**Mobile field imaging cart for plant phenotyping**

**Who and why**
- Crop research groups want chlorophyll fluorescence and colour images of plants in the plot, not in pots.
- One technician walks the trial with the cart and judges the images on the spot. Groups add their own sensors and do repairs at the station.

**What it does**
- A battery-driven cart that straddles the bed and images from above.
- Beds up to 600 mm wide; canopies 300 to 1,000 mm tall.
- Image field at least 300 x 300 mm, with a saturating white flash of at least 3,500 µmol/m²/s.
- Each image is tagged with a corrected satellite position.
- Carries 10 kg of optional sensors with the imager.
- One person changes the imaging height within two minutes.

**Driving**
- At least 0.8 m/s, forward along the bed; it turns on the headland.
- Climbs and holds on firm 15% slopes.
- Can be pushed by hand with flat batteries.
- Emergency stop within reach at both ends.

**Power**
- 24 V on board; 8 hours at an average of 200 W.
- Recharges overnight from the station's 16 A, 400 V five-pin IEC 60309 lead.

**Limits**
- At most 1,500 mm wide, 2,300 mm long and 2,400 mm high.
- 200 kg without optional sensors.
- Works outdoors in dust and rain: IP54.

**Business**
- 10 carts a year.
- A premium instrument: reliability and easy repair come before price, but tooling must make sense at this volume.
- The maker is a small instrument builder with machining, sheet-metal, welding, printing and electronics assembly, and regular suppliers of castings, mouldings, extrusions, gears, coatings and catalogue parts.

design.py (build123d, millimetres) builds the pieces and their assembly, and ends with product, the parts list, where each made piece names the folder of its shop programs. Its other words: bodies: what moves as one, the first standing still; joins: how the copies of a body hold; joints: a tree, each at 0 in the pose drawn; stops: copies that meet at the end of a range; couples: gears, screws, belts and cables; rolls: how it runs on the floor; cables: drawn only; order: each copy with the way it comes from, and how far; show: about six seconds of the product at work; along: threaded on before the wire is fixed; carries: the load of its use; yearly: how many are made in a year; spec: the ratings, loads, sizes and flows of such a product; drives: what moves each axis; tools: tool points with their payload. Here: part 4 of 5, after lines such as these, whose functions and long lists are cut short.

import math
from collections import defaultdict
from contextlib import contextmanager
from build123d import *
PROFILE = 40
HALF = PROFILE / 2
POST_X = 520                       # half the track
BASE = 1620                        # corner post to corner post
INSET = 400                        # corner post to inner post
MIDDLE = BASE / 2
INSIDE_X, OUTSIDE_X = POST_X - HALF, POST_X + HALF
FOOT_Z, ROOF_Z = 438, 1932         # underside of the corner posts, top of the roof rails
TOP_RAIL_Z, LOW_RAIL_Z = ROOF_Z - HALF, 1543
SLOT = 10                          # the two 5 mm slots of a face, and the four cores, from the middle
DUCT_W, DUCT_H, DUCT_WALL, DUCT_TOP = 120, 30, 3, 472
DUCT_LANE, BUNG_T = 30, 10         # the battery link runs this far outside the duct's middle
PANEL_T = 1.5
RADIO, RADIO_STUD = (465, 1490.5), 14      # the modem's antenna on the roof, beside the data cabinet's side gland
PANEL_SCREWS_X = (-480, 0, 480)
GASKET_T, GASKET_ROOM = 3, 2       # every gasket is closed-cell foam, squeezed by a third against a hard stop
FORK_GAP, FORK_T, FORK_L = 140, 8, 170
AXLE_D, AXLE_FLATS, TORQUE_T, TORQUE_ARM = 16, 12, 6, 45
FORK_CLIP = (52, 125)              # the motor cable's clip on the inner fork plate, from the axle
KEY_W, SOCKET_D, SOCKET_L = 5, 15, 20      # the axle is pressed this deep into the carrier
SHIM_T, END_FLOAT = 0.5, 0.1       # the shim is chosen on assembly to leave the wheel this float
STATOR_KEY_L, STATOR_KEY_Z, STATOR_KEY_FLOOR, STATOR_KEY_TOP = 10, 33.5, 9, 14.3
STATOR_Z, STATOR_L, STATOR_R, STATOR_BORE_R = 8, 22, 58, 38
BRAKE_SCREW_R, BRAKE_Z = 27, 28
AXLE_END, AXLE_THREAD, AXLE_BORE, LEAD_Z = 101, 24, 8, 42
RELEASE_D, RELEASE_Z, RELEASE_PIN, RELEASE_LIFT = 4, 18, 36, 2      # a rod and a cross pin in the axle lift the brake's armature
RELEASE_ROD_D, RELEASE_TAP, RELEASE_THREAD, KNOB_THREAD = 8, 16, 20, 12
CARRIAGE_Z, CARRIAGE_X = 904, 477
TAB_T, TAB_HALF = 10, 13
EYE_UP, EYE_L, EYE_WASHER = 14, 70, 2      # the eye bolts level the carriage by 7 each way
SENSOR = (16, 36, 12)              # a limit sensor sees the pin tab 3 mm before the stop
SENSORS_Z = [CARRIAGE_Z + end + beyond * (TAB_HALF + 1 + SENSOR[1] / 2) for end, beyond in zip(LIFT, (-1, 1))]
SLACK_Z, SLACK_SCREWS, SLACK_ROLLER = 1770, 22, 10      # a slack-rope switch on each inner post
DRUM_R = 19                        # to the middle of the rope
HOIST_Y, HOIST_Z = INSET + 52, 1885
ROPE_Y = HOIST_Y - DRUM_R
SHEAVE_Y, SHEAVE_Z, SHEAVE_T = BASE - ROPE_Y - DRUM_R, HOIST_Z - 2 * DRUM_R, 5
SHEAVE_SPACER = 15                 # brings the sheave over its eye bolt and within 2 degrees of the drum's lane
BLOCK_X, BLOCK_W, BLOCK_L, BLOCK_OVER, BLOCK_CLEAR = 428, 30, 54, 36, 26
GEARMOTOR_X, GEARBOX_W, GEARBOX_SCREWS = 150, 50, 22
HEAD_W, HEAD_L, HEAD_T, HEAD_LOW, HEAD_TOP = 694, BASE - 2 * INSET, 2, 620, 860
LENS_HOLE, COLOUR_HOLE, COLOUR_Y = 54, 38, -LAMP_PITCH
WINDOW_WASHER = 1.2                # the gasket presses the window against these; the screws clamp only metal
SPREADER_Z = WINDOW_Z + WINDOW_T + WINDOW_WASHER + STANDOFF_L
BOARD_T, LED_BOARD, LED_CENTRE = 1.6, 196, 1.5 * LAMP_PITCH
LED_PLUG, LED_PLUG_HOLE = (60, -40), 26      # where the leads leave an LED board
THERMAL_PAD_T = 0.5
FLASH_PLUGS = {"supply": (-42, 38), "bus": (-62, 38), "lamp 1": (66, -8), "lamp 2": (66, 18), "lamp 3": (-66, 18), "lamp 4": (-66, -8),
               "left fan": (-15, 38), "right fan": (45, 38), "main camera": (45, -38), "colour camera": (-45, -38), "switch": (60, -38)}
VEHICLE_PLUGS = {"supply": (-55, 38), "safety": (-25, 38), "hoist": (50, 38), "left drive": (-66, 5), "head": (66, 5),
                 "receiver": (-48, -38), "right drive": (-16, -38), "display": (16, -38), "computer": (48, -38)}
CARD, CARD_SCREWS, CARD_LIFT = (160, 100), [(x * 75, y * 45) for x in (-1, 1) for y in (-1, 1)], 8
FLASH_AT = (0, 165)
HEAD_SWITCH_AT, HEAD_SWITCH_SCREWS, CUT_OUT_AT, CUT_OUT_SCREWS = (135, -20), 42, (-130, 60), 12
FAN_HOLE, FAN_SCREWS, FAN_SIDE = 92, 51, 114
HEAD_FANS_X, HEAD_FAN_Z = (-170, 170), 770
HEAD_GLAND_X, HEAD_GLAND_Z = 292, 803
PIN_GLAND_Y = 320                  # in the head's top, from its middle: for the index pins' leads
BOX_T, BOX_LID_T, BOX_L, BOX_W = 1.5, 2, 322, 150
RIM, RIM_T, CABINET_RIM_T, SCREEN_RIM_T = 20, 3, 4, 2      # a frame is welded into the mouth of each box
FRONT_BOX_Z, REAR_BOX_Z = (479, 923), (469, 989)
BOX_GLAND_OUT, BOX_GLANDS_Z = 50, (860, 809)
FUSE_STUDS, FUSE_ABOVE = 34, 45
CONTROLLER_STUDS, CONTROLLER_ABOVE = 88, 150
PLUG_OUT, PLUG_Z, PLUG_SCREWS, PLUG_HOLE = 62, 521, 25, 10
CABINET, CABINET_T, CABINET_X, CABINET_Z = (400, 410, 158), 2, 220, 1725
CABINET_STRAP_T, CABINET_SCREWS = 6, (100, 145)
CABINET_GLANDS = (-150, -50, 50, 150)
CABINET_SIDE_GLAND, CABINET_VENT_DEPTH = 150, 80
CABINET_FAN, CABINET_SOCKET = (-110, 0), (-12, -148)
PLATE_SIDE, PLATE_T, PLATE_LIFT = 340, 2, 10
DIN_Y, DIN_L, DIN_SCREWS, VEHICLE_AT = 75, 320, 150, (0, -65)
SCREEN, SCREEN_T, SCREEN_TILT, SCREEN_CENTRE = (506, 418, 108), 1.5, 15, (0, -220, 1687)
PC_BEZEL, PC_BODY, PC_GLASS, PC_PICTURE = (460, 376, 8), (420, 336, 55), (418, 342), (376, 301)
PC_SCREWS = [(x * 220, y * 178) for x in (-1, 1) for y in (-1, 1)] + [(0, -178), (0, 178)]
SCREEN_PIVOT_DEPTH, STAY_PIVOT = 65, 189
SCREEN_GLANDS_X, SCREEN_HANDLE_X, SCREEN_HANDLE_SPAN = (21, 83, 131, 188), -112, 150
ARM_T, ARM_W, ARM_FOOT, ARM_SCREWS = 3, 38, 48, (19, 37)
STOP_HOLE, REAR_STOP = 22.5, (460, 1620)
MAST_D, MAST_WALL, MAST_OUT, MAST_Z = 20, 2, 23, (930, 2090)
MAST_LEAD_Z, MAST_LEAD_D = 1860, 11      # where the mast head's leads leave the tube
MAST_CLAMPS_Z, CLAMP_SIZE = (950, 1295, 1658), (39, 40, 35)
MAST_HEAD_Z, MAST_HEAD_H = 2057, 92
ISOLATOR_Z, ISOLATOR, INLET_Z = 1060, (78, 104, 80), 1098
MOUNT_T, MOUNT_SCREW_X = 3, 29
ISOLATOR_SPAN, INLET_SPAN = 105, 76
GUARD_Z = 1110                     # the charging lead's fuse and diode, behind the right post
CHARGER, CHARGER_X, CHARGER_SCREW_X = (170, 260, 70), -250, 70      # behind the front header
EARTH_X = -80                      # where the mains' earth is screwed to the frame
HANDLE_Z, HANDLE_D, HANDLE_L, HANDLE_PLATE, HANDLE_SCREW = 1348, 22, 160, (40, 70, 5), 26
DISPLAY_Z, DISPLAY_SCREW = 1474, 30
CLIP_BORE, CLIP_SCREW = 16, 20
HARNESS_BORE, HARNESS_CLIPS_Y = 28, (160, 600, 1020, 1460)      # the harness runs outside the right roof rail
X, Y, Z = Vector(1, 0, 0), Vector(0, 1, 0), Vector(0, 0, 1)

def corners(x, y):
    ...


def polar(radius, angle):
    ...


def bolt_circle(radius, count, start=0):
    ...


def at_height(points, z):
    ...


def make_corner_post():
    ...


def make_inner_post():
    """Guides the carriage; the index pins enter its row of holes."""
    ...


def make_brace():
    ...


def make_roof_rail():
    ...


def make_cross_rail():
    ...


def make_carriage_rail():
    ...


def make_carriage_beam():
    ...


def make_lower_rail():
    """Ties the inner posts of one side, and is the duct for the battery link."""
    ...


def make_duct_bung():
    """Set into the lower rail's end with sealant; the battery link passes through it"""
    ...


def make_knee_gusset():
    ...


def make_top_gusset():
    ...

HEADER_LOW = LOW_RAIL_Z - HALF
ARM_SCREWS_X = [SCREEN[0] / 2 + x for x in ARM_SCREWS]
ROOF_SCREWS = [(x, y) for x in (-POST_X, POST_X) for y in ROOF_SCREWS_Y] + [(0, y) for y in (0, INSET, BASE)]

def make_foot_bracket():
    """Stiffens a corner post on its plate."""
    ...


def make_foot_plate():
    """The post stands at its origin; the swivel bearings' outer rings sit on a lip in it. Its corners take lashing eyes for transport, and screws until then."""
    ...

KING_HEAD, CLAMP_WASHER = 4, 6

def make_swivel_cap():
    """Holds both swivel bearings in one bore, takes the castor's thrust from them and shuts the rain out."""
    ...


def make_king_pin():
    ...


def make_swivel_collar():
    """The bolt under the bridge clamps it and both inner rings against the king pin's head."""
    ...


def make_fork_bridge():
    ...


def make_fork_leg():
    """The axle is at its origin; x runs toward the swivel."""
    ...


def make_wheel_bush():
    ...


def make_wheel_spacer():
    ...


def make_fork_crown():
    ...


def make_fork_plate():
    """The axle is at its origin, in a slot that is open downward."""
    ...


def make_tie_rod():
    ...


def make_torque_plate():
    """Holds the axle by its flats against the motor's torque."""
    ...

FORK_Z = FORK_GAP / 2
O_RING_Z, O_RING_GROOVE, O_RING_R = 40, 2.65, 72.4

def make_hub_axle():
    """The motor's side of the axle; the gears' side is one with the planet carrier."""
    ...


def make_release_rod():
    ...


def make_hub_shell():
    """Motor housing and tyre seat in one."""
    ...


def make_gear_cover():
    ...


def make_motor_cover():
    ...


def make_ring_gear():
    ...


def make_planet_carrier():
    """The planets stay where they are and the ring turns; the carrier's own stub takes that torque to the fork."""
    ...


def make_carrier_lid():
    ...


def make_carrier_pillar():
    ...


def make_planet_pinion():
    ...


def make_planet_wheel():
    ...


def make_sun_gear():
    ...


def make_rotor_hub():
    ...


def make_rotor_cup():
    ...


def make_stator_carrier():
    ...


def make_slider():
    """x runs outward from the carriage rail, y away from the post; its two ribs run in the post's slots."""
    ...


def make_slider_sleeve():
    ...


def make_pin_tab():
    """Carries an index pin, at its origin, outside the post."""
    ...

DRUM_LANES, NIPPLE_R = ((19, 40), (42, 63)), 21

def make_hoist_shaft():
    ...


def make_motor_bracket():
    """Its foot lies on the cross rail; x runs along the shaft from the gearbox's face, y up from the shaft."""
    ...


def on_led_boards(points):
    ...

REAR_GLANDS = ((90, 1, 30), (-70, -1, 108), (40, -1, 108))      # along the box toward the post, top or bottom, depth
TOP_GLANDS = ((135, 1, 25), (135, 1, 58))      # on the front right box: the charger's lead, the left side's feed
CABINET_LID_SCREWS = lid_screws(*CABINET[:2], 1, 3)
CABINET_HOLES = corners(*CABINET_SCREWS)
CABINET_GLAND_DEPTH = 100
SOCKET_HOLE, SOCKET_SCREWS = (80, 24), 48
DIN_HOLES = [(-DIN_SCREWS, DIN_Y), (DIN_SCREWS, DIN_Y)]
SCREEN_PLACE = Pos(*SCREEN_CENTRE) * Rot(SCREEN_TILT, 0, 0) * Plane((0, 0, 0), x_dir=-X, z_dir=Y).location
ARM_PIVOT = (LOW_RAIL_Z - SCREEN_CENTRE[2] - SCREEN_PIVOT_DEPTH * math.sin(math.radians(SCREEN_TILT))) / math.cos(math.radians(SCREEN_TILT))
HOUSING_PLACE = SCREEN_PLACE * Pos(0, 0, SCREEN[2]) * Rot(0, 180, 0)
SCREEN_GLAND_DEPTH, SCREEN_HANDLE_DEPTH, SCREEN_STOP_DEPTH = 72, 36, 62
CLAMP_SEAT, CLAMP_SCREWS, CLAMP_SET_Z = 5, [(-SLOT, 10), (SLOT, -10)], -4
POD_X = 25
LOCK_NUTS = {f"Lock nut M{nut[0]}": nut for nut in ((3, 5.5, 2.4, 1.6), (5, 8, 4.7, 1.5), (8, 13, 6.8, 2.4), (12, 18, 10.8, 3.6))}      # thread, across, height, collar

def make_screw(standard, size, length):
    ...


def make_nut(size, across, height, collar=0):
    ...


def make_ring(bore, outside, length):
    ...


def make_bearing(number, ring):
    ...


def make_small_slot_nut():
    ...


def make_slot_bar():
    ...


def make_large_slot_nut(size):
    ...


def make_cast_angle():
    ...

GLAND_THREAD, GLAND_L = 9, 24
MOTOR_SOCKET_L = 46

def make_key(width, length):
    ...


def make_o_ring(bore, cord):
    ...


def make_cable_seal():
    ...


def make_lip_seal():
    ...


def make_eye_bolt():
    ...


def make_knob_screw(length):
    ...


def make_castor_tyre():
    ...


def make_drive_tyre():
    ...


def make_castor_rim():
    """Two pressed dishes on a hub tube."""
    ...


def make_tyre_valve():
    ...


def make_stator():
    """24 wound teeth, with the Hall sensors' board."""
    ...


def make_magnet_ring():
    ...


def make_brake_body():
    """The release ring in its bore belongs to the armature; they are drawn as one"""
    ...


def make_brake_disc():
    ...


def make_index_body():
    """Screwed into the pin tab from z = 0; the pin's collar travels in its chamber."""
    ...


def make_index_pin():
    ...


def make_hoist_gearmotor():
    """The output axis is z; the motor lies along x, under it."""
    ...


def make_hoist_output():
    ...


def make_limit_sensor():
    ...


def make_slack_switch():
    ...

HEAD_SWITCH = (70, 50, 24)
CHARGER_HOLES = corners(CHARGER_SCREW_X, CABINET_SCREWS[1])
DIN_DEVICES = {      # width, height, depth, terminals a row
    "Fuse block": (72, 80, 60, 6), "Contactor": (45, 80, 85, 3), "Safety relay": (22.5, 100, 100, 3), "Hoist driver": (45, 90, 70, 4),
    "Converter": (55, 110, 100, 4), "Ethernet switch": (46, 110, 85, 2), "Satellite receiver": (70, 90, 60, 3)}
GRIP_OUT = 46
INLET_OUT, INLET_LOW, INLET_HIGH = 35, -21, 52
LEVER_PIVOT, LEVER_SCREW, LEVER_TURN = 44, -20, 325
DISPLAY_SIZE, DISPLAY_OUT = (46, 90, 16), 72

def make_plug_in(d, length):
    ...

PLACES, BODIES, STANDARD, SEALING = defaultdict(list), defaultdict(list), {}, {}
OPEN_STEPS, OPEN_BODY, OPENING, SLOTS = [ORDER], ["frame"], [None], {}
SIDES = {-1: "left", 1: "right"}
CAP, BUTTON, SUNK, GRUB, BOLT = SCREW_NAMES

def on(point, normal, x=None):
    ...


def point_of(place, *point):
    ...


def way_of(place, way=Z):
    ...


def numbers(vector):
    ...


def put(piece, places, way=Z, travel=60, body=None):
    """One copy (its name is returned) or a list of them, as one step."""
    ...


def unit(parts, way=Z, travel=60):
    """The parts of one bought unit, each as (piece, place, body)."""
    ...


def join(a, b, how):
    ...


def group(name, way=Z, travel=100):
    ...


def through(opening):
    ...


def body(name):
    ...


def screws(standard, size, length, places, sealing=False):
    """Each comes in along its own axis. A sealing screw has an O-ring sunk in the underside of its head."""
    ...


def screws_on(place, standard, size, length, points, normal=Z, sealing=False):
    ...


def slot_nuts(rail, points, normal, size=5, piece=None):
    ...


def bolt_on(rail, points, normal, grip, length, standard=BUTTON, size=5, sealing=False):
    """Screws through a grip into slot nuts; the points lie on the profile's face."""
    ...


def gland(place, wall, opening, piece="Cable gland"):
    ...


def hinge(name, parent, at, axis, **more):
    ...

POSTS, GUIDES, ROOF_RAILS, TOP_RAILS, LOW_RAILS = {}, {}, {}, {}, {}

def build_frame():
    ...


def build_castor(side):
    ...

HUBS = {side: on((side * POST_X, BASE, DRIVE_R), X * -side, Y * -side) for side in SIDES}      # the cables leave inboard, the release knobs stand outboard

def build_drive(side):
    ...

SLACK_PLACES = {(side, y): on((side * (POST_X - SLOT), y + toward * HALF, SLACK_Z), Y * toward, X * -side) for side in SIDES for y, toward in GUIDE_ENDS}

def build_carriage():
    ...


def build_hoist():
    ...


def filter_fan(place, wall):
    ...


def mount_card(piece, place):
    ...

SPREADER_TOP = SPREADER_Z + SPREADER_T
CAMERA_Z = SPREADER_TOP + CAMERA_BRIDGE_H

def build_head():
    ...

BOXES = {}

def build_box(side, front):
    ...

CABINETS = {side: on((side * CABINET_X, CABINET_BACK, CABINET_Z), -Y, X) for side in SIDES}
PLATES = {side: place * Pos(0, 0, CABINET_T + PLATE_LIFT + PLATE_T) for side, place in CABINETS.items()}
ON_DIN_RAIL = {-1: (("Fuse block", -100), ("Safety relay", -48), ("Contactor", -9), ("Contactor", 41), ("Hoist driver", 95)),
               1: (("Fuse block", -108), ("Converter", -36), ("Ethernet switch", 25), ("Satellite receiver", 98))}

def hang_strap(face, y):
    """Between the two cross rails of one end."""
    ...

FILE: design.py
def build_cabinet(side):
    place, plate, kind = CABINETS[side], PLATES[side], "Power" if side < 0 else "Data"
    for x in (-CABINET_SCREWS[0], CABINET_SCREWS[0]):
        hang_strap(place * Pos(x, 0, 0), BASE)
    with group(f"{kind.lower()} cabinet with its glands", -Y, 100):
        box = put(f"{kind} cabinet", place)
        join(put("Cabinet rim", place * Pos(0, 0, CABINET[2] - GASKET_ROOM - CABINET_RIM_T), -Y, 20), box, "weld")
        with through(Y * -120):
            join(put("Vent mat", place * on((-side * (CABINET[0] / 2 - CABINET_T), 0, CABINET_VENT_DEPTH), X * side, Y), X * side, 10), box, "glue")
        for x in CABINET_GLANDS:
            gland(place * on((x, -CABINET[1] / 2, CABINET_GLAND_DEPTH), -Y), CABINET_T, Y * -120, "Wide black gland")
        gland(place * on((side * CABINET[0] / 2, CABINET_SIDE_GLAND, CABINET_GLAND_DEPTH), X * side), CABINET_T, Y * -120, "Wide black gland")
    with through(Y * -200):
        put("Plate spacer", [place * Pos(x, y, CABINET_T) for x, y in CABINET_HOLES], -Y, 170)      # they screw the cabinet to its straps
    with group(f"{kind.lower()} plate", -Y, 180):
        sheet = put("Electronics plate", plate * Pos(0, 0, -PLATE_T))
        join(put("Clinch nut M4", [plate * on(p, -Z) for p in at_height(DIN_HOLES, -PLATE_T)], Y, 10), sheet, "press")
        rail = put("DIN rail", plate * Pos(0, DIN_Y), -Y, 20)
        screws_on(plate, BUTTON, 4, 6, at_height(DIN_HOLES, 1))
        for piece, x in ON_DIN_RAIL[side]:
            join(put(piece, plate * Pos(x, DIN_Y), X, 320), rail, "clamp")
        if side < 0:
            mount_card("Vehicle board", plate * Pos(*VEHICLE_AT))
    with through(Y * -200):
        screws_on(plate, CAP, 5, 8, at_height(CABINET_HOLES, 0))
    put("Cabinet gasket", place * Pos(0, 0, CABINET[2] - GASKET_ROOM), -Y, 15)
    lid = place * Pos(0, 0, CABINET[2] + CABINET_T)
    with group(f"{kind.lower()} lid with its fan", -Y, 50):
        door = put(f"{kind} lid", lid * Pos(0, 0, -CABINET_T))
        filter_fan(lid * Pos(-side * CABINET_FAN[0], CABINET_FAN[1]), CABINET_T)
        if side < 0:
            socket = lid * Pos(*CABINET_SOCKET)
            join(put("Clinch nut M4", [socket * on((x, 0, -CABINET_T), -Z) for x in (-SOCKET_SCREWS, SOCKET_SCREWS)], Y, 10), door, "press")
            put("Head socket", socket, -Y, 30)
            screws_on(socket, CAP, 4, 10, [(x, 0, 4) for x in (-SOCKET_SCREWS, SOCKET_SCREWS)])
    with through(Y * -80):
        screws_on(lid, BUTTON, 4, 10, at_height(CABINET_LID_SCREWS, 0), sealing=True)


def stop_button(place, wall):
    unit([("Stop body", place, None), ("Stop button", place, None)], way_of(place), 50)
    put("Stop nut", place * on((0, 0, -wall), -Z), -way_of(place), 45)


def build_headers():
    for piece, y, out in (("Front header", 0, -Y), ("Rear header", BASE, Y)):
        place = on(Vector(0, y, HEADER_LOW) + out * HALF, out, Z.cross(out))
        with group(piece.lower() + " with its fittings", out, 60):
            put(piece, place)
            if y:
                stop_button(place * Pos(REAR_STOP[0], REAR_STOP[1] - HEADER_LOW, PANEL_T), PANEL_T)
        for rail, z in ((LOW_RAILS[y], LOW_RAIL_Z), (TOP_RAILS[y], TOP_RAIL_Z)):
            bolt_on(rail, [Vector(x, y, z) + out * HALF for x in PANEL_SCREWS_X], out, PANEL_T, 12)


def build_screen():
    width, height, depth = SCREEN
    place, pivots = SCREEN_PLACE, (ARM_PIVOT, STAY_PIVOT)
    for side in SIDES:
        for piece, rail, z in (("Screen arm", LOW_RAILS[0], LOW_RAIL_Z), (f"{SIDES[side].title()} stay", TOP_RAILS[0], TOP_RAIL_Z)):
            put(piece, on((side * width / 2, -HALF - PANEL_T, z), -Y, X * -side), -Y, 20)
            bolt_on(rail, [(side * x, -HALF, z) for x in ARM_SCREWS_X], -Y, PANEL_T + ARM_T, 16)
    with group("screen", -Y, 250):
        front = way_of(place, -Z)
        housing = put("Screen housing", HOUSING_PLACE)
        join(put("Screen rim", place * Pos(0, 0, SCREEN_T + GASKET_ROOM), front, 20), housing, "weld")
        for side in SIDES:
            for y in pivots:
                with through(way_of(place, Vector(0, -y / 2, -depth))):
                    join(put("Clinch nut M6", place * on((side * (width / 2 - SCREEN_T), y, SCREEN_PIVOT_DEPTH), X * -side), X * side, 10), housing, "press")
        for x in SCREEN_GLANDS_X:
            gland(place * on((-x, -height / 2, SCREEN_GLAND_DEPTH), -Y), SCREEN_T, front * 100, "Black gland")
        handle = place * on((-SCREEN_HANDLE_X, -height / 2, SCREEN_HANDLE_DEPTH), -Y, X)
        unit([("Handle posts", handle, None), ("Handle grip", handle * on((7 - SCREEN_HANDLE_SPAN / 2, 0, GRIP_OUT), X), None)], way_of(handle), 20)
        with through(front * 100):
            screws_on(handle, BUTTON, 5, 12, [(s * SCREEN_HANDLE_SPAN / 2, 0, -SCREEN_T) for s in (-1, 1)], -Z, sealing=True)
        stop_button(place * on((-width / 2, 0, SCREEN_STOP_DEPTH), -X), SCREEN_T)
        with group("screen door with the computer", front, 120):
            door, face = put("Screen door", place), place * Pos(0, 0, -PC_BEZEL[2])
            join(put("Screen gasket", place * Pos(0, 0, SCREEN_T), -front, 30), door, "glue")
            computer, *glass = unit([("Panel computer", place, None), ("Touch frame", face, None), ("Display panel", face, None)], front, 70)
            join(glass, computer, "glue")
            put("Screen post", [place * Pos(x, y, SCREEN_T) for x, y in PC_SCREWS], -front, 20)
        screws_on(place, BUTTON, 4, 10, at_height(PC_SCREWS, depth), sealing=True)
    for side in SIDES:      # with the two upper screws out, the screen swings down and shows the screws of its door
        screws_on(place, CAP, 6, 10, [(side * (width / 2 + ARM_T), y, SCREEN_PIVOT_DEPTH) for y in pivots], X * side)


MAST_X = -OUTSIDE_X - MAST_OUT
HANDLE_PLACE = on((OUTSIDE_X, 0, HANDLE_Z), X, Y)
LEVER_PLACE, THROTTLE_PLACE = HANDLE_PLACE * Pos(0, 0, 32) * Rot(0, 0, LEVER_TURN), HANDLE_PLACE * Pos(0, 0, 41)
GUARD_PLACE = on((POST_X + SLOT, HALF, GUARD_Z), Y, Z)
CHARGER_PLACE, EARTH_PLACE = on((CHARGER_X, HALF + CABINET_STRAP_T, CABINET_Z), Y, -X), on((EARTH_X, HALF, LOW_RAIL_Z), Y, -X)
LINK_CLIP_Z, DRIVE_CLIP_Z = 577, 1130
CLIPS = [(side, y, z) for side in SIDES for y, z in ((0, LINK_CLIP_Z), (BASE, DRIVE_CLIP_Z))]


def build_fittings():
    for side, z, span, name in ((-1, INLET_Z, INLET_SPAN, "Inlet"), (1, ISOLATOR_Z, ISOLATOR_SPAN, "Isolator")):
        plate = on((side * POST_X, -HALF, z), -Y, X)
        face = plate * Pos(0, 0, MOUNT_T)
        with group(name.lower() + " on its plate", -Y, 30):
            put(f"{name} plate", plate)
            if side < 0:
                mouth = face * on((0, INLET_LOW, INLET_OUT), -Y)
                unit([("Inlet case", face, None), ("Inlet shroud", mouth, None), ("Inlet cap", mouth, None)], -Y, 20)
            else:
                unit([("Isolator", face, None), ("Isolator knob", face * Pos(0, -4, ISOLATOR[2]) * Rot(0, 0, 48), None)], -Y, 20)
            screws_on(plate, BUTTON, 4, 12, [(x, 0, 0) for x in (-MOUNT_SCREW_X, MOUNT_SCREW_X)], -Z)
        bolt_on(POSTS[side, 0], [point_of(plate, x, y, 0) for x, y in corners(SLOT, span)], -Y, MOUNT_T, 8)
    for x in (-CHARGER_SCREW_X, CHARGER_SCREW_X):
        hang_strap(CHARGER_PLACE * Pos(x, 0, 0), 0)
    put("Charger", CHARGER_PLACE, Y, 30)
    screws_on(CHARGER_PLACE, BUTTON, 5, 8, at_height(CHARGER_HOLES, 3))
    put("Earth lug", EARTH_PLACE, Y, 10)
    bolt_on(LOW_RAILS[0], [EARTH_PLACE.position], Y, 2, 12)
    put("Charge guard", GUARD_PLACE, Y, 20)
    bolt_on(POSTS[1, 0], [point_of(GUARD_PLACE, x, 0, 0) for x in (-FUSE_STUDS, FUSE_STUDS)], Y, 3, 8)
    for z in MAST_CLAMPS_Z:
        put("Mast clamp", Pos(MAST_X, 0, z), -X, 20)
        bolt_on(POSTS[-1, 0], [(-OUTSIDE_X, y, z + up) for y, up in CLAMP_SCREWS], -X, CLAMP_SEAT, 10, CAP)
    mast = put("Mast", Pos(MAST_X, 0, MAST_Z[0]), Z, 800)
    join(put("Grommet", on((MAST_X, MAST_D / 2, MAST_LEAD_Z), Y), Y, 10), mast, "press")
    screws(GRUB, 6, 10, [on((MAST_X, -MAST_D / 2 - 10, z + CLAMP_SET_Z), -Y) for z in MAST_CLAMPS_Z[:2]])
    put("Knob screw", on((MAST_X, -MAST_D / 2, MAST_CLAMPS_Z[2] + CLAMP_SET_Z), -Y), -Y, 20)
    head = put("Mast head", Pos(MAST_X, 0, MAST_HEAD_Z))
    join([mast, put("Satellite antenna", Pos(MAST_X, 0, MAST_HEAD_Z + MAST_HEAD_H - 42)), put("Daylight sensor", Pos(MAST_X + POD_X, 0, MAST_HEAD_Z + MAST_HEAD_H - 27))], head, "glue")
    plate = HANDLE_PLACE
    with group("handlebar on its plate", X, 20):
        foot, bar = put("Handle plate", plate), put("Handlebar", plate * Pos(0, 0, HANDLE_PLATE[2]), X, 20)
        join(bar, foot, "weld")
    bolt_on(POSTS[1, 0], [point_of(plate, x, y, 0) for x, y in corners(SLOT, HANDLE_SCREW)], X, HANDLE_PLATE[2], 10)
    pivot = LEVER_PLACE * Pos(LEVER_PIVOT, 0)
    join(unit([("Lever clamp", LEVER_PLACE, None), ("Brake lever", pivot, "brake lever")], X, 170)[0], bar, "clamp")
    screws_on(LEVER_PLACE, CAP, 4, 14, [(LEVER_SCREW, 7, 0)], Y)
    _, grip, cap = unit([("Throttle housing", THROTTLE_PLACE, None), *[(piece, THROTTLE_PLACE * Pos(0, 0, 22), "throttle") for piece in ("Twist grip", "Grip cap")]], X, 140)
    join(cap, grip, "glue")
    screws_on(THROTTLE_PLACE, GRUB, 5, 10, [(HANDLE_D / 2 + 10, 0, 11)], X)
    # a spring in each of the two units returns it when the hand lets go; the lever works a switch, which stops the motors and drops their brakes
    hinge("brake lever", "frame", pivot.position, way_of(pivot, -Y), range=[0, 15], holds_by="hand")
    hinge("throttle", "frame", THROTTLE_PLACE.position, X, range=[0, 60], holds_by="hand")
    display = on((OUTSIDE_X, -SLOT, DISPLAY_Z), X, -Y)
    unit([("Ride display", display, None), ("Ride glass", display, None)], X, 20)
    bolt_on(POSTS[1, 0], [point_of(display, 0, y, 0) for y in (-DISPLAY_SCREW, DISPLAY_SCREW)], X, 3, 8)
    for side, y, z in CLIPS:
        clip = on((side * OUTSIDE_X, y - SLOT, z), X * side, Y * side)
        put("Cable clip", clip, X * side, 20)
        bolt_on(POSTS[side, y], [point_of(clip, 0, CLIP_SCREW, 0)], X * side, 3, 8)
    put("Harness clip", [on((OUTSIDE_X, y, TOP_RAIL_Z), X, -Z) for y in HARNESS_CLIPS_Y], X, 20)
    bolt_on(ROOF_RAILS[1], [(OUTSIDE_X, y + CLIP_SCREW, TOP_RAIL_Z) for y in HARNESS_CLIPS_Y], X, 3, 12)


def build_roof():
    with group("roof with its antenna", Z, 30):
        put("Roof", Pos(0, 0, ROOF_Z))
        put("Modem antenna", Pos(*RADIO, ROOF_Z + PANEL_T), Z, 20)
        put("Antenna nut", on((*RADIO, ROOF_Z), -Z), -Z, 20)
    put("Sealing washer", [Pos(x, y, ROOF_Z + PANEL_T) for x, y in ROOF_SCREWS], Z, 10)
    for x, y in ROOF_SCREWS:
        slot_nuts(ROOF_RAILS[x // POST_X] if x else TOP_RAILS[y], [(x, y, ROOF_Z)], Z)
    screws(BUTTON, 5, 12, [Pos(x, y, ROOF_Z + PANEL_T + 1) for x, y in ROOF_SCREWS])


build_frame()
for side in SIDES:
    build_castor(side)
    build_drive(side)
build_carriage()
build_hoist()
build_head()
for side in SIDES:
    build_box(side, True)
    build_box(side, False)
    build_cabinet(side)
build_headers()
build_screen()
build_fittings()
build_roof()


def copies(piece, shape):
    return [shape.moved(place) for place in PLACES[piece]]


# ================================================================ cables
# A gland that takes several cables has an insert with a hole for each; it is drawn with one bore
CABLES = []
RED, BLUE, GREEN, DARK, PALE = "#c8202c rubber", "#1f7fb8 rubber", "#3f8f4a rubber", "black rubber", "#a9adb2 rubber"
EARTH = "#b5c21f rubber"
MAIN_D = 12        # 2 x 10 mm2
HANGING = 400      # bend radius of a cable that hangs free
BULGE = {-1: -542, 1: 595}      # x of the loop in each battery link


def cable(d, finish, points, bend=None, rides=None):
    """Straight runs from point to point with round bends; rides: the body of each point, if it isn't the open one."""
    points = [Vector(*p) for p in points]
    rides = rides or [OPEN_BODY[-1]] * len(points)
    legs = [b - a for a, b in zip(points, points[1:])]
    turn = [0, *(math.tan(math.radians(a.get_angle(b)) / 2) for a, b in zip(legs, legs[1:])), 0]
    marks = [(rides[0], points[0], legs[0])]
    for k in range(1, len(legs)):
        radius = min(bend or 5 * d, *(legs[n].length / max(turn[n] + turn[n + 1], 1e-6) for n in (k - 1, k)))
        marks += [(rides[k], points[k] + leg.normalized() * way * radius * turn[k], leg) for way, leg in ((-1, legs[k - 1]), (1, legs[k]))]
    marks.append((rides[-1], points[-1], legs[-1]))
    marks = [marks[0], *(b for a, b in zip(marks, marks[1:]) if (b[1] - a[1]).length > 0.01)]
    CABLES.append({"d": d, "finish": finish, "through": [[name, numbers(at), numbers(leg.normalized())] for name, at, leg in marks]})


def within(place, *points):
    return [point_of(place, *p) for p in points]


def in_box(side, front, *points):
    """Points as (toward the corner post, above the battery, from the outer wall)."""
    return within(BOXES[side, front], *[(u * side * (1 if front else -1), v, w) for u, v, w in points])


def rear_gland(side, k, *heights, beside=0):
    u, _, depth = REAR_GLANDS[k]
    return [(side * (POST_X + BOX_W / 2 - depth), BASE - HALF - BOX_L / 2 + u + beside, z) for z in heights]


def front_gland(side, z):
    return [(side * (POST_X + BOX_GLAND_OUT), y, z) for y in (110, 30, -5, -50)]


def wire_batteries(side):
    gland_x, clip_x, lane_x, lane_z = side * (POST_X + BOX_GLAND_OUT), side * (OUTSIDE_X + CLIP_BORE / 2 + 3), side * (POST_X + DUCT_LANE), DUCT_TOP - DUCT_H / 2
    for front in (True, False):
        for end, finish in ((-1, RED), (1, DARK)):
            cable(6, finish, in_box(side, front, (end * 70, 10, 55), (end * 70, FUSE_ABOVE, 55), (end * 48, FUSE_ABOVE, 24), (end * 23, FUSE_ABOVE, 24)))
    z = BOX_GLANDS_Z[1]
    cable(9, RED, [*in_box(side, True, (-12, FUSE_ABOVE, 32), (-12, FUSE_ABOVE, 95)), *front_gland(side, z), (BULGE[side], -45, 720), (clip_x + side, -SLOT, 630),
                   (clip_x + side, -SLOT, lane_z - 2), (gland_x + 25 * side, 30, lane_z - 2), (gland_x + 15 * side, 130, lane_z), (lane_x, 300, lane_z), (lane_x, BASE - INSET + 65, lane_z),
                   (lane_x, BASE - INSET + 90, 395), *rear_gland(side, 1, 395, 735), *in_box(side, False, (-10, FUSE_ABOVE, 106), (-10, FUSE_ABOVE, 32))], 60)


def wire_hub_motor(side):
    hub, board, clip_z = HUBS[side], STATOR_Z + STATOR_L + 5.6, FORK_Z + FORK_T + 3 + CLIP_BORE / 2
    sheath_end = (-0.4, 0, 62)      # inside the hub the cable's cores run on without their sheath
    cable(5, DARK, within(hub, (49, 0, board), (49, 0, 43), (30, 0, 43), (13.7, 0, 39.7), (-1.3, 0, 39.7), (-1.3, 0, sheath_end[2])), 50)
    up_the_fork = [(side * (FORK_CLIP[0] + x), FORK_CLIP[1] + y, clip_z) for x, y in ((0, -35), (0, 45), (58, 65))]
    cable(7, DARK, [*within(hub, sheath_end, (0, 0, AXLE_END - 10), (0, 0, AXLE_END + 8), (0, 0, AXLE_END + 40), (side * 30, 40, AXLE_END + 30), *up_the_fork),
                    *rear_gland(side, 2, 375, REAR_BOX_Z[0] - MOTOR_SOCKET_L)], 50)
    cable(7, DARK, [*rear_gland(side, 2, REAR_BOX_Z[0] + GLAND_THREAD, 755), *in_box(side, False, (58, 72, 25), (58, CONTROLLER_ABOVE - 48, 25))], 50)
    cable(2, DARK, within(hub, (48, 10, board), (48, 10, 43), (BRAKE_SCREW_R, 0, 38), (BRAKE_SCREW_R, 0, BRAKE_Z)))      # brake


def terminal(side, k, end, along=0, depth=25):
    """A wire's end on the top (1) or bottom (-1) of a device on a DIN rail, in the coordinates of its plate."""
    piece, x = ON_DIN_RAIL[side][k]
    return Vector(x + along, DIN_Y + end * DIN_DEVICES[piece][1] / 2, depth)


def leaves(side, k, end, along, reach, depth=25):
    start = terminal(side, k, end, along, depth)
    return [start, Vector(start.X, DIN_Y + end * reach, depth)]


def jumper(side, d, finish, end, reach, a, b, depth=25):
    cable(d, finish, within(PLATES[side], *leaves(side, a[0], end, a[1], reach, depth), *leaves(side, b[0], end, b[1], reach, depth)[::-1]))


def vehicle_plug(name, height):
    x, y = (a + b for a, b in zip(VEHICLE_AT, VEHICLE_PLUGS[name]))
    return [(x, y, CARD_LIFT + BOARD_T), (x, y, height)]


GLAND_DEPTH = CABINET_GLAND_DEPTH - CABINET_T - PLATE_LIFT - PLATE_T      # of the cabinets' glands, over the plate
BESIDE = {"thick": (-3, 0), "thin": (5.5, 0), "upper": (4.6, 3), "lower": (4.6, -3)}


def bottom_gland(side, k, beside=(0, 0), inside=-150, outside=-275):
    """Down through a gland in a cabinet's floor."""
    return within(PLATES[side], *[(CABINET_GLANDS[k] + beside[0], y, GLAND_DEPTH + beside[1]) for y in (inside, -195, -230, outside)])


def side_gland(side, beside, inside=150):
    return within(PLATES[side], *[(side * x, CABINET_SIDE_GLAND, GLAND_DEPTH + beside) for x in (inside, 190, 225, 275)])


def cabinet_fan(side):
    x, y = -side * CABINET_FAN[0], CABINET_FAN[1] + FAN_HOLE / 2 - 1
    return [(x, DIN_Y + 65, 132), (x, y, 132)]


def down_rear_post(side, beside, along):
    """From a cabinet's side gland, through the clip and the box's top gland, to the motor controller."""
    x, clip_x = side * (POST_X - 5), side * (OUTSIDE_X + CLIP_BORE / 2 + 3)
    return [(x, BASE - 40 + beside, 1790), (x, BASE - 40 + beside, 1340), (clip_x + side * 20, BASE - 35 + beside, 1270),
            *[(clip_x + side, BASE - SLOT + beside, DRIVE_CLIP_Z + z) for z in (75, 25, -8, -40)], *rear_gland(side, 0, 1045, 1014, 979, 955, beside=beside),
            *in_box(side, False, (along, 228, 25), (along, CONTROLLER_ABOVE + 48, 25))]


def wire_cabinets():
    power, data = PLATES[-1], PLATES[1]
    thick, thin = BESIDE["thick"], BESIDE["thin"]
    jumper(-1, 7, RED, 1, 85, (0, 25), (2, -12))                  # fuse block, first contactor
    jumper(-1, 7, RED, -1, 75, (2, 0), (3, 10))                   # first contactor, second contactor
    jumper(-1, 5, RED, 1, 72, (3, 16), (4, 5), 15)                # hoist driver
    jumper(-1, 3, DARK, 1, 68, (0, 10), (1, 0), 12)               # safety relay's supply
    jumper(-1, 3, DARK, -1, 66, (1, 5), (2, -14), 12)             # contactor coils
    jumper(-1, 3, DARK, -1, 66, (1, -5), (3, -12), 45)
    cable(3, DARK, within(power, *leaves(-1, 0, 1, -25, 65), *cabinet_fan(-1)))
    for name, k, along, finish in (("supply", 0, 28, RED), ("safety", 1, 0, DARK), ("hoist", 4, -15, DARK)):
        cable(3.5, finish, within(power, *leaves(-1, k, -1, along, 85, 34), *vehicle_plug(name, 34)[::-1]))
    socket = (CABINET_SOCKET[0], CABINET_SOCKET[1], CABINET[2] - PLATE_LIFT - PLATE_T - 14)
    cable(6, RED, within(power, *leaves(-1, 3, 1, 8, 80, 42), (49, 155, 112), (49, -60, 112), (socket[0] + 20, socket[1], 108), (socket[0] + 20, *socket[1:])))
    cable(3.5, DARK, within(power, *vehicle_plug("head", 70), (socket[0], socket[1], 100), socket))
    for k, along, x in ((4, -8, -12), (1, 0, -24)):      # the index pins' contacts enable the hoist; the lamps' cut-out is in the stop circuit
        cable(3, DARK, within(power, *leaves(-1, k, -1, along, 70, 40), (socket[0] + x, socket[1], 95), (socket[0] + x, *socket[1:])))
    cable(9, DARK, [*within(power, *leaves(-1, 3, 1, -14, 100, 30), (27, 175, GLAND_DEPTH + thick[0])), *side_gland(-1, thick[0], 60), *down_rear_post(-1, thick[0], 62)], 120)
    cable(3.5, DARK, [*within(power, *vehicle_plug("left drive", 50), (-150, -40, 60)), *side_gland(-1, thin[0]), *down_rear_post(-1, thin[0], 40)], 120)
    crossing = lambda beside: [*bottom_gland(-1, 2, beside), *bottom_gland(1, 0, beside, -40)[::-1]]
    cable(9, DARK, [*within(power, *leaves(-1, 3, 1, -2, 90, 20), (150, 165, 40), (150, -80, 60)), *crossing(thick), *within(data, (-150, 20, 112), (110, 130, 112)),
                    *side_gland(1, thick[0], 160), *down_rear_post(1, thick[0], 62)], 120)
    cable(3.5, DARK, [*within(power, *vehicle_plug("right drive", 60)), *crossing(thin), *within(data, (-140, 10, 108), (110, 120, 106)), *side_gland(1, thin[0], 160), *down_rear_post(1, thin[0], 40)], 120)
    crossing = lambda beside: [*bottom_gland(-1, 1, beside, outside=-290), *bottom_gland(1, 1, beside, outside=-290)[::-1]]
    cable(9, RED, [*within(power, *leaves(-1, 0, -1, 5, 90)), *crossing(thick), *within(data, *leaves(1, 0, -1, 20, 100)[::-1])], 80)
    cable(3.5, DARK, [*within(power, *vehicle_plug("receiver", 60)), *crossing(BESIDE["upper"]), *within(data, *leaves(1, 3, -1, -25, 90)[::-1])], 80)
    jumper(1, 4, RED, 1, 75, (0, 25), (1, -15))                   # converter
    jumper(1, 3, RED, 1, 70, (1, 15), (2, -10), 15)               # Ethernet switch
    jumper(1, 3, RED, 1, 78, (1, 5), (3, 0), 12)                  # satellite receiver
    jumper(1, 5, GREEN, -1, 80, (2, 15), (3, -8), 15)             # positions, to the switch
    cable(3, DARK, [(*RADIO, ROOF_Z + PANEL_T - RADIO_STUD), (*RADIO, 1880.5), *within(data, (225, 155.5, 89.5), (187, 155.5, 89.5), (165, 165, 89.5), *leaves(1, 3, 1, 25, 90)[::-1])])      # the modem's antenna
    cable(3, DARK, within(data, *leaves(1, 0, 1, -25, 90), (-133, 165, 132), *cabinet_fan(1)))
    cable(3.5, DARK, [*within(power, *leaves(-1, 1, -1, -6, 75, 52)), *bottom_gland(-1, 1, BESIDE["lower"], -100, -245), (-300, BASE - 90, 1470), (-455, BASE - 90, 1470), (-REAR_STOP[0], BASE - 70, REAR_STOP[1]),
                      (-REAR_STOP[0], BASE + HALF + PANEL_T - 42, REAR_STOP[1])])


def harness(lane, join_at=0):
    """Up the right front post, back along the roof rail through its clips, and down to the cabinets' floors."""
    a, b = lane
    x = OUTSIDE_X + HARNESS_BORE / 2 + 3 + a
    return [(POST_X + 5, 42 + b, 1515), (x, 30 + b, 1570), (x, 8 + b, 1640), (x, 8 + b, TOP_RAIL_Z - b), (x, BASE - 70 - b, TOP_RAIL_Z - b), (x, BASE - 70 - b, 1432 + b),
            (380, BASE - 110 + a, 1432 + b)][join_at:]


def screen_gland(k, beside, inside=-150, outside=-262):
    """Down through a gland in the screen's floor."""
    return within(SCREEN_PLACE, *[(-SCREEN_GLANDS_X[k] + beside, y, SCREEN_GLAND_DEPTH) for y in (inside, -236, outside)])


def from_computer(k, beside):
    return [point_of(SCREEN_PLACE, -SCREEN_GLANDS_X[k] + beside, -130, PC_BODY[2]), *screen_gland(k, beside)]


def to_harness(x, z):
    """From under the screen, behind the header, toward the right front post."""
    return [(x, 45, z), (x + 30, 45, 1535), (POST_X - 70, 45, 1535)]

def wire_frame():
    power, data = PLATES[-1], PLATES[1]
    lanes = dict(zip(("computer", "network", "bus", "stop", "display", "hoist", "limits", "antenna"), bolt_circle(10, 8, 20)))
    fourth = dict(zip(("bus", "stop", "display", "hoist", "limits"), bolt_circle(5.5, 5)))
    switch_top, switch_y = ISOLATOR_Z + ISOLATOR[1] / 2 + 24, -HALF - MOUNT_T - 32
    from_fuse = lambda side: [*in_box(side, True, (12, FUSE_ABOVE, 32), (12, FUSE_ABOVE, 85)), *front_gland(side, BOX_GLANDS_Z[0])]
    across = lambda y, drop: [(-505, y, 1240), (-400, y, 1390 - drop), (-310, y, 1458 - drop), (290, y, 1462 - drop), (360, y, 1408), (440, y, 1390), (440, y, 1290), (492, y, 1190)]
    into_box = lambda k, u: [*[(POST_X + BOX_W / 2 - TOP_GLANDS[k][2], HALF + BOX_L / 2 - TOP_GLANDS[k][0], FRONT_BOX_Z[1] + z) for z in (70, 30, -15, -45)],
                             *in_box(1, True, (u, 110 - 20 * k, 16 + 10 * k), (u, FUSE_ABOVE + 15, 16))]
    cable(9, RED, [*from_fuse(-1), (-450, -50, 845), (-440, -45, 975), (-490, 0, 1045), (-490, 34, 1100), *across(32, 0), (488, 46, 1080), *into_box(1, -14)], HANGING)
    cable(MAIN_D, BLUE, [*from_fuse(1), (598, -65, 915), (POST_X + 20, switch_y - 18, 965), (POST_X + 20, switch_y - 18, ISOLATOR_Z - ISOLATOR[1] / 2 - 6)], HANGING)
    inlet_top = (-POST_X, -HALF - MOUNT_T - 30, INLET_Z + INLET_HIGH + 18)
    under_charger = lambda x, drop: within(CHARGER_PLACE, (x, -CHARGER[1] / 2, 30), (x, -CHARGER[1] / 2 - drop, 30))
    cable(8, DARK, [inlet_top, (*inlet_top[:2], 1195), (-478, -45, 1240), (-478, 42, 1255), across(42, 2)[1], (-305, 56, 1465), *under_charger(45, 70)[::-1]], HANGING)      # mains
    cable(4, EARTH, [*under_charger(0, EARTH_PLACE.position.Z - CABINET_Z + CHARGER[1] / 2 + 104), *within(EARTH_PLACE, (55, 0, 2.5), (22, 0, 2.5))])
    cable(8, DARK, [*under_charger(-45, 30), (-170, 70, 1500), (-100, 42, 1458), *across(42, 2)[3:-1], *within(GUARD_PLACE, (110, 0, 20), (23, 0, 20))], HANGING)      # charging
    cable(8, DARK, [*within(GUARD_PLACE, (-10, 15, 20), (-10, 40, 20)), *into_box(0, 14)], HANGING)
    cable(MAIN_D, BLUE, [(POST_X, switch_y, switch_top), (POST_X, switch_y, switch_top + 45), (482, -25, switch_top + 60), (478, 56, 1190), (428, 56, 1290), (428, 56, 1370),
                         *harness((0, 0)), *bottom_gland(-1, 0, (0, 0), -60, -293)[::-1], *within(power, *leaves(-1, 0, -1, -25, 80)[::-1])], 80)
    plug = (POST_X + PLUG_OUT, HALF, PLUG_Z)
    cable(7, RED, [plug, (plug[0], 50, PLUG_Z + 4), (POST_X + 30, 48, 600), (POST_X + 20, 48, 790), *in_box(1, True, (0, 100, 16), (0, FUSE_ABOVE + 15, 16))])      # socket for a spare pack
    cable(6, DARK, [*from_computer(3, 0), (228, -70, 1340), (270, -60, 1275), (345, -60, 1285), (400, 36, 1380), *harness(lanes["computer"]),
                    *bottom_gland(1, 2, outside=-290)[::-1], *within(data, *leaves(1, 0, -1, 0, 120)[::-1])], 80)
    cable(6, GREEN, [*from_computer(0, 3), *to_harness(SCREEN_GLANDS_X[0], 1470), *harness(lanes["network"]), *bottom_gland(1, 3, (-3, 0), outside=-280)[::-1], *within(data, *leaves(1, 2, -1, 0, 120)[::-1])])
    into_power = lambda name: bottom_gland(-1, 3, fourth[name], outside=-290)[::-1]
    cable(4, DARK, [*from_computer(1, -3), *to_harness(SCREEN_GLANDS_X[1], 1475), *harness(lanes["bus"]), *into_power("bus"), *within(power, *vehicle_plug("computer", 60)[::-1])])
    button = Vector(42 - SCREEN[0] / 2, 0, SCREEN_STOP_DEPTH)
    cable(3.5, DARK, [*within(SCREEN_PLACE, button, button + X * 25, (button.X + 25, -90, SCREEN_GLAND_DEPTH)), *screen_gland(1, 3), *to_harness(SCREEN_GLANDS_X[1] - 6, 1475), *harness(lanes["stop"]),
                      *into_power("stop"), *within(power, (120, -40, 75), *leaves(-1, 1, -1, 6, 75, 52)[::-1])])
    back = lambda x, z: (OUTSIDE_X + x, -SLOT + DISPLAY_SIZE[2] / 2, DISPLAY_Z + z)
    cable(4, DARK, [back(50, 8), (OUTSIDE_X + 50, 40, DISPLAY_Z + 8), *harness(lanes["display"], 1), *into_power("display"), *within(power, *vehicle_plug("display", 70)[::-1])])
    cable(3, DARK, [*within(THROTTLE_PLACE, (15.5, 15.5, 11), (30, 30, 11)), (OUTSIDE_X + 62, 30, DISPLAY_Z - 10), back(62, -10)])
    cable(3, DARK, [*within(LEVER_PLACE, (0, 16, 0), (0, 40, 0)), (OUTSIDE_X + 42, 36, DISPLAY_Z - 10), back(42, -10)])
    motor = (GEARMOTOR_X, HOIST_Y + 165, HOIST_Z - 30)
    join_harness = lambda name, y: [(harness(lanes[name])[4][0], y, 1835), (harness(lanes[name])[4][0], y + 40, harness(lanes[name])[4][2]), *harness(lanes[name], 4)]
    cable(5, DARK, [motor, (GEARMOTOR_X, motor[1] + 50, motor[2]), *join_harness("hoist", 720), *into_power("hoist"), *within(power, *leaves(-1, 4, -1, 14, 110)[::-1])])
    (low, high), out, slot = SENSORS_Z, OUTSIDE_X + SENSOR[2] / 2, INSET - SLOT
    into_slot = lambda z, up: [(out, INSET + SLOT - SENSOR[0] / 2, z - up * 14), (out, slot, z - up * 14), (OUTSIDE_X - 3.5, slot, z + up * 8)]
    cable(3, DARK, [*into_slot(low, 1), *into_slot(high, -1)[::-1]])
    on_switch = lambda side, y, up, x=0: [(side * (POST_X - SLOT + x), SLACK_PLACES[side, y].position.Y + (18 if y == INSET else -18), SLACK_Z + up * z) for z in (15, 60)]
    cable(3, DARK, [(out, INSET + SLOT, high + SENSOR[1] / 2), (out, INSET + SLOT, SLACK_Z - 75), (out, INSET + HALF + 18, SLACK_Z - 70), *on_switch(1, INSET, -1)[::-1]])
    under_roof = lambda points: [points[0], (*points[1][:2], TOP_RAIL_Z - HALF - 3)]
    for side in SIDES:      # the four slack-rope switches lie in series
        cable(3, DARK, [*under_roof(on_switch(side, INSET, 1, -4)), *under_roof(on_switch(side, BASE - INSET, 1, -4))[::-1]])
    cable(3, DARK, [*[(x, y, z) for side in SIDES for x, y, z in [*on_switch(side, BASE - INSET, 1, 4), (side * (POST_X - 6), BASE - INSET - 110, ROOF_Z - PROFILE - 8)][::-side]]])
    cable(4, DARK, [*on_switch(1, INSET, 1, 4), *join_harness("limits", 490), *into_power("limits"), *within(power, *leaves(-1, 4, -1, 2, 100, 15)[::-1])])
    top = MAST_HEAD_Z + MAST_HEAD_H
    out_of_mast = lambda x: [(MAST_X + x, -2, MAST_LEAD_Z - 1), (MAST_X + x, 45, MAST_LEAD_Z - 1), (-400, 75, 1880)]
    cable(3, DARK, [(MAST_X - 1.7, -2, top - 42), *out_of_mast(-1.7), (POST_X - 30, 75, 1880), *join_harness("antenna", 80), *bottom_gland(1, 3, (4, 0), outside=-285)[::-1], *within(data, *leaves(1, 3, -1, 20, 100)[::-1])], 10)
    pod = MAST_X + POD_X
    cable(2.5, DARK, [(pod, 0, top - 27), (pod, 0, MAST_HEAD_Z + 45), (MAST_X + 1.7, 0, MAST_HEAD_Z + 45), *out_of_mast(1.7), (SCREEN_GLANDS_X[0], 45, 1880), (SCREEN_GLANDS_X[0] + 4, 45, 1470), *from_computer(0, -4)[::-1]], 8)


def wire_head():
    card, lift = Pos(FLASH_AT[0], MIDDLE + FLASH_AT[1], SPREADER_TOP + CARD_LIFT + BOARD_T), 45
    plug = lambda name, height=lift: within(card, (*FLASH_PLUGS[name], 0), (*FLASH_PLUGS[name], height))
    over = card.position.Z + lift
    with body("carriage"):
        for k, (x, y) in enumerate(on_led_boards([LED_PLUG])):
            start = plug(("lamp 2", "lamp 3", "lamp 4", "lamp 1")[k])
            aside = [(math.copysign(200, x), start[1].Y - 70, over)] * (y < 0)
            cable(7, DARK, [*start, *aside, (x, MIDDLE + y, over), (x, MIDDLE + y, SPREADER_Z - THERMAL_PAD_T)])      # 1.5 mm2
        for side, x in zip(SIDES, HEAD_FANS_X):
            end = Vector(x - side * (FAN_HOLE / 2 - 1), BASE - INSET - 18, HEAD_FAN_Z - 30)
            cable(3, DARK, [*plug(f"{SIDES[side]} fan"), end - X * side * 30, end])
        main, colour = (16, MIDDLE, CAMERA_Z + 103), (9.6, MIDDLE + COLOUR_Y, CAMERA_Z + 58)
        rise = lambda at, side, height: [(side * at[0], at[1], at[2]), (side * at[0], at[1], at[2] + height)]
        cable(4, DARK, [*plug("main camera", 140), *rise(main, 1, 30)[::-1]])
        cable(4, DARK, [*plug("colour camera", 95), (-62, MIDDLE + 50, 790), (-62, MIDDLE - 50, 790), *rise(colour, -1, 26)[::-1]])
        parting = plug("supply")[1]      # here the grey cable's sheath ends, and its cores part
        cable(8, RED, plug("supply"))
        cable(3, PALE, [*plug("bus", 20), parting - Z * 10, parting])
        port = lambda u, v, height: [(HEAD_SWITCH_AT[0] + 18 * u, MIDDLE + HEAD_SWITCH_AT[1] + 12 * v, SPREADER_TOP + HEAD_SWITCH[2] + 10 + z) for z in (height, 0)]
        cable(4, GREEN, [*rise(colour, 1, 30), *port(-1, -1, 72)])
        cable(4, GREEN, [*rise(main, -1, 42), *port(-1, 1, 129)])
        cable(3, DARK, [*plug("switch", 70), *port(1, 1, 46)])
        cut_out = Vector(CUT_OUT_AT[0], MIDDLE + CUT_OUT_AT[1], SPREADER_TOP + 12)
        cable(3, PALE, [cut_out, cut_out + Z * 60, parting + Vector(-12, -12, 12), parting])
        for side in SIDES:      # the four index pins' contacts lie in series; their leads run in the carriage's slots
            x, slot, back = side * (OUTSIDE_X + TAB_T + 5), side * (CARRIAGE_X + HALF - 6), BASE - INSET
            contact = lambda y, toward, drop: [(x, y, CARRIAGE_Z - TAB_HALF), (x, y, CARRIAGE_Z - drop), (x, y + toward * 80, CARRIAGE_Z - drop)]
            into_slot = lambda y, toward: [*contact(y + 2.5 * toward, toward, 32), (side * 505, y + toward * 110, CARRIAGE_Z - 8), (slot, y + toward * 140, CARRIAGE_Z)]
            cable(3, DARK, [*into_slot(INSET, 1), *into_slot(back, -1)[::-1]])
            cable(3, DARK, [*contact(back + 2.5, -1, 38), (side * 440, back - 75, CARRIAGE_Z - 32), *[(side * u, back - PROFILE + 6, CARRIAGE_Z) for u in (390, 80)],
                            *[(side * 2.5, MIDDLE + PIN_GLAND_Y, HEAD_TOP + z) for z in (65, GLAND_L, -GLAND_THREAD, -50)], parting + Vector(side * 10, 12, 14), parting])
    socket = point_of(CABINETS[-1], CABINET_SOCKET[0] - 15, CABINET_SOCKET[1], CABINET[2] + CABINET_T + 56)
    loop_x, rear = -POST_X - BOX_W / 2 - 14, BASE - INSET
    fixed = [socket, socket - Y * 60, (-430, 1390, 1530), (-440, 1545, 1450), (-535, 1560, 1150), (loop_x, 1570, 1010)]
    moving = [(loop_x, 1620, 600), (loop_x, 1570, 420), (loop_x, 1400, 420), (loop_x, 1130, 730), (-560, 1040, 850), (-425, 1080, 835), (-425, rear + 90, HEAD_GLAND_Z),
              *[(-HEAD_GLAND_X, rear + y, HEAD_GLAND_Z) for y in (90, 25, -10, -100)], plug("supply", 100)[1], parting]
    cable(11, PALE, fixed + moving, HANGING, ["frame"] * len(fixed) + ["carriage"] * len(moving))      # its loop follows the lift
    fixed = [*from_computer(2, 0), *to_harness(SCREEN_GLANDS_X[2], 1480)[:1], (330, 60, 1470), (425, 62, 1370), (425, 150, 1150)]
    moving = [(420, 330, 760), (410, 340, 500), (335, 362, 520), (335, 362, 660), (352, 362, 750), *[(HEAD_GLAND_X, INSET + y, HEAD_GLAND_Z) for y in (-55, -25, 10, 90)], *port(1, -1, 85)]
    cable(6, GREEN, fixed + moving, HANGING, ["frame"] * len(fixed) + ["carriage"] * len(moving))


def reeve_ropes(side):
    """Stainless wire rope: one lane of the drum lifts the carriage's front corner, the other its rear corner over the sheave.

    Each has a swaged nipple at the drum and a thimble in its eye bolt, which aren't drawn"""
    eye_z, sheave_x = CARRIAGE_Z + HALF + EYE_UP + 19.5, side * (INSIDE_X - SHEAVE_T - SHEAVE_SPACER - 4.5)
    on_drum = lambda along, r, angle: (side * (BLOCK_X + along), HOIST_Y + polar(r, angle)[0], HOIST_Z + polar(r, angle)[1])
    rear_end, front_end = DRUM_LANES[0][0], DRUM_LANES[1][1]
    rear = [(side * CARRIAGE_X, BASE - ROPE_Y, eye_z), (sheave_x, BASE - ROPE_Y, HOIST_Z - DRUM_R), (sheave_x, SHEAVE_Y - 30, HOIST_Z - DRUM_R)]
    front = [(side * CARRIAGE_X, ROPE_Y, eye_z), (side * (BLOCK_X + front_end - 7), ROPE_Y, HOIST_Z - 60)]
    for run, anchor, inward, angles in ((rear, rear_end, 1, range(-135, -1080, -90)), (front, front_end, -1, range(135, -900, -90))):
        turns = [on_drum(anchor + inward * (6.5 - 0.51 * k), DRUM_R * math.sqrt(2), angle) for k, angle in enumerate(angles)]      # two of them stay on at the lowest
        cable(2, "stainless steel", [*run, *turns, on_drum(anchor + inward * 0.5, NIPPLE_R, angles[-1] - 45)], DRUM_R,
              ["carriage"] + ["frame"] * (len(run) - 1) + ["hoist"] * (len(turns) + 1))


for side in SIDES:
    wire_batteries(side)
    wire_hub_motor(side)
    reeve_ropes(side)
wire_cabinets()
wire_frame()
wire_head()


if __name__ == "__main__":
    assembly = Compound(children=[
        *copies("Roof rail", make_roof_rail()),  # Roof rail
        *copies("Corner post", make_corner_post()),  # Corner post
        *copies("Inner post", make_inner_post()),  # Inner post
        *copies("Lower rail", make_lower_rail()),  # Lower rail
        *copies("Duct bung", make_duct_bung()),  # Duct bung
        *copies("Cross rail", make_cross_rail()),  # Cross rail
        *copies("Large washer M8", make_ring(8.4, 24, 2)),  # Large washer M8
        *copies("Cast angle", make_cast_angle()),  # Cast angle
        *copies("Large slot nut M8", make_large_slot_nut(8)),  # Large slot nut M8
        *copies("Brace", make_brace()),  # Brace
        *copies("Knee gusset", make_knee_gusset()),  # Knee gusset
        *copies("Small slot nut", make_small_slot_nut()),  # Small slot nut
        *copies("Top gusset", make_top_gusset()),  # Top gusset
        *copies("Large slot nut M5", make_large_slot_nut(5)),  # Large slot nut M5
        *copies("Foot plate", make_foot_plate()),  # Foot plate
        *copies("Foot bracket", make_foot_bracket()),  # Foot bracket
        *copies("Slot bar", make_slot_bar()),  # Slot bar
        *copies("Bearing 3205 inner", make_bearing("3205", "inner")),  # Bearing 3205 inner
        *copies("Bearing 3205 outer", make_bearing("3205", "outer")),  # Bearing 3205 outer
        *copies("Fork bridge", make_fork_bridge()),  # Fork bridge
        *copies("Fork leg", make_fork_leg()),  # Fork leg
        *copies("King pin", make_king_pin()),  # King pin
        *copies("Swivel collar", make_swivel_collar()),  # Swivel collar
        *copies("Foot screw", make_screw("ISO4762", 8, 35)),  # Foot screw
        *copies("Clamp washer", make_ring(13, 30, CLAMP_WASHER)),  # Clamp washer
        *copies("Swivel cap", make_swivel_cap()),  # Swivel cap
        *copies("Castor rim", make_castor_rim()),  # Castor rim
        *copies("Castor tyre", make_castor_tyre()),  # Castor tyre
        *copies("Tyre valve", make_tyre_valve()),  # Tyre valve
        *copies("Bearing 6204 inner", make_bearing("6204", "inner")),  # Bearing 6204 inner
        *copies("Bearing 6204 outer", make_bearing("6204", "outer")),  # Bearing 6204 outer
        *copies("Wheel bush", make_wheel_bush()),  # Wheel bush
        *copies("Wheel spacer", make_wheel_spacer()),  # Wheel spacer
        *copies("Lock nut M12", make_nut(*LOCK_NUTS["Lock nut M12"])),  # Lock nut M12
        *copies("Fork crown", make_fork_crown()),  # Fork crown
        *copies("Fork plate", make_fork_plate()),  # Fork plate
        *copies("Tie rod", make_tie_rod()),  # Tie rod
        *copies("Hub axle", make_hub_axle()),  # Hub axle
        *copies("Release pin", make_plug_in(RELEASE_D, RELEASE_PIN)),  # Release pin
        *copies("Release rod", make_release_rod()),  # Release rod
        *copies("Release knob", make_knob_screw(RELEASE_THREAD)),  # Release knob
        *copies("Bearing shim", make_ring(20.1, 26, SHIM_T)),  # Bearing shim
        *copies("Stator key", make_key(KEY_W, STATOR_KEY_L)),  # Stator key
        *copies("Stator carrier", make_stator_carrier()),  # Stator carrier
        *copies("Stator", make_stator()),  # Stator
        *copies("Brake body", make_brake_body()),  # Brake body
        *copies("Brake disc", make_brake_disc()),  # Brake disc
        *copies("Rotor hub", make_rotor_hub()),  # Rotor hub
        *copies("Rotor cup", make_rotor_cup()),  # Rotor cup
        *copies("Magnet ring", make_magnet_ring()),  # Magnet ring
        *copies("Sun gear", make_sun_gear()),  # Sun gear
        *copies("Bearing 6903 inner", make_bearing("6903", "inner")),  # Bearing 6903 inner
        *copies("Bearing 6903 outer", make_bearing("6903", "outer")),  # Bearing 6903 outer
        *copies("Planet carrier", make_planet_carrier()),  # Planet carrier
        *copies("Planet pinion", make_planet_pinion()),  # Planet pinion
        *copies("Bearing 6900 inner", make_bearing("6900", "inner")),  # Bearing 6900 inner
        *copies("Bearing 6900 outer", make_bearing("6900", "outer")),  # Bearing 6900 outer
        *copies("Planet wheel", make_planet_wheel()),  # Planet wheel
        *copies("Bearing 698 inner", make_bearing("698", "inner")),  # Bearing 698 inner
        *copies("Bearing 698 outer", make_bearing("698", "outer")),  # Bearing 698 outer
        *copies("Carrier pillar", make_carrier_pillar()),  # Carrier pillar
        *copies("Carrier lid", make_carrier_lid()),  # Carrier lid
        *copies("Motor cover", make_motor_cover()),  # Motor cover
        *copies("Lip seal", make_lip_seal()),  # Lip seal
        *copies("Bearing 6004 inner", make_bearing("6004", "inner")),  # Bearing 6004 inner
        *copies("Bearing 6004 outer", make_bearing("6004", "outer")),  # Bearing 6004 outer
        *copies("Cover O-ring", make_o_ring(2 * O_RING_R, 2)),  # Cover O-ring
        *copies("Hub shell", make_hub_shell()),  # Hub shell
        *copies("Drive tyre", make_drive_tyre()),  # Drive tyre
        *copies("Gear cover", make_gear_cover()),  # Gear cover
        *copies("Ring gear", make_ring_gear()),  # Ring gear
        *copies("Torque plate", make_torque_plate()),  # Torque plate
        *copies("Axle nut", make_nut(AXLE_D, 24, 14.8)),  # Axle nut
        *copies("Cable seal", make_cable_seal()),  # Cable seal
        *copies("Carriage rail", make_carriage_rail()),  # Carriage rail
        *copies("Carriage beam", make_carriage_beam()),  # Carriage beam
        *copies("Large washer M5", make_ring(5.3, 15, WINDOW_WASHER)),  # Large washer M5
        *copies("Heavy washer M5", make_ring(5.3, 15, EYE_WASHER)),  # Heavy washer M5
        *copies("Eye bolt", make_eye_bolt()),  # Eye bolt
        *copies("Nut M5", make_nut(5, 8, 4.7)),  # Nut M5
        *copies("Lock nut M5", make_nut(*LOCK_NUTS["Lock nut M5"])),  # Lock nut M5
        *copies("Slider", make_slider()),  # Slider
        *copies("Slider sleeve", make_slider_sleeve()),  # Slider sleeve
        *copies("Pin tab", make_pin_tab()),  # Pin tab
        *copies("Index body", make_index_body()),  # Index body
        *copies("Index pin", make_index_pin()),  # Index pin
        *copies("Limit sensor", make_limit_sensor()),  # Limit sensor
        *copies("Slack switch", make_slack_switch()),  # Slack switch
        *copies("Hoist shaft", make_hoist_shaft()),  # Hoist shaft
        *copies("Hoist gearmotor", make_hoist_gearmotor()),  # Hoist gearmotor
        *copies("Hoist output", make_hoist_output()),  # Hoist output
        *copies("Motor bracket", make_motor_bracket()),  # Motor bracket
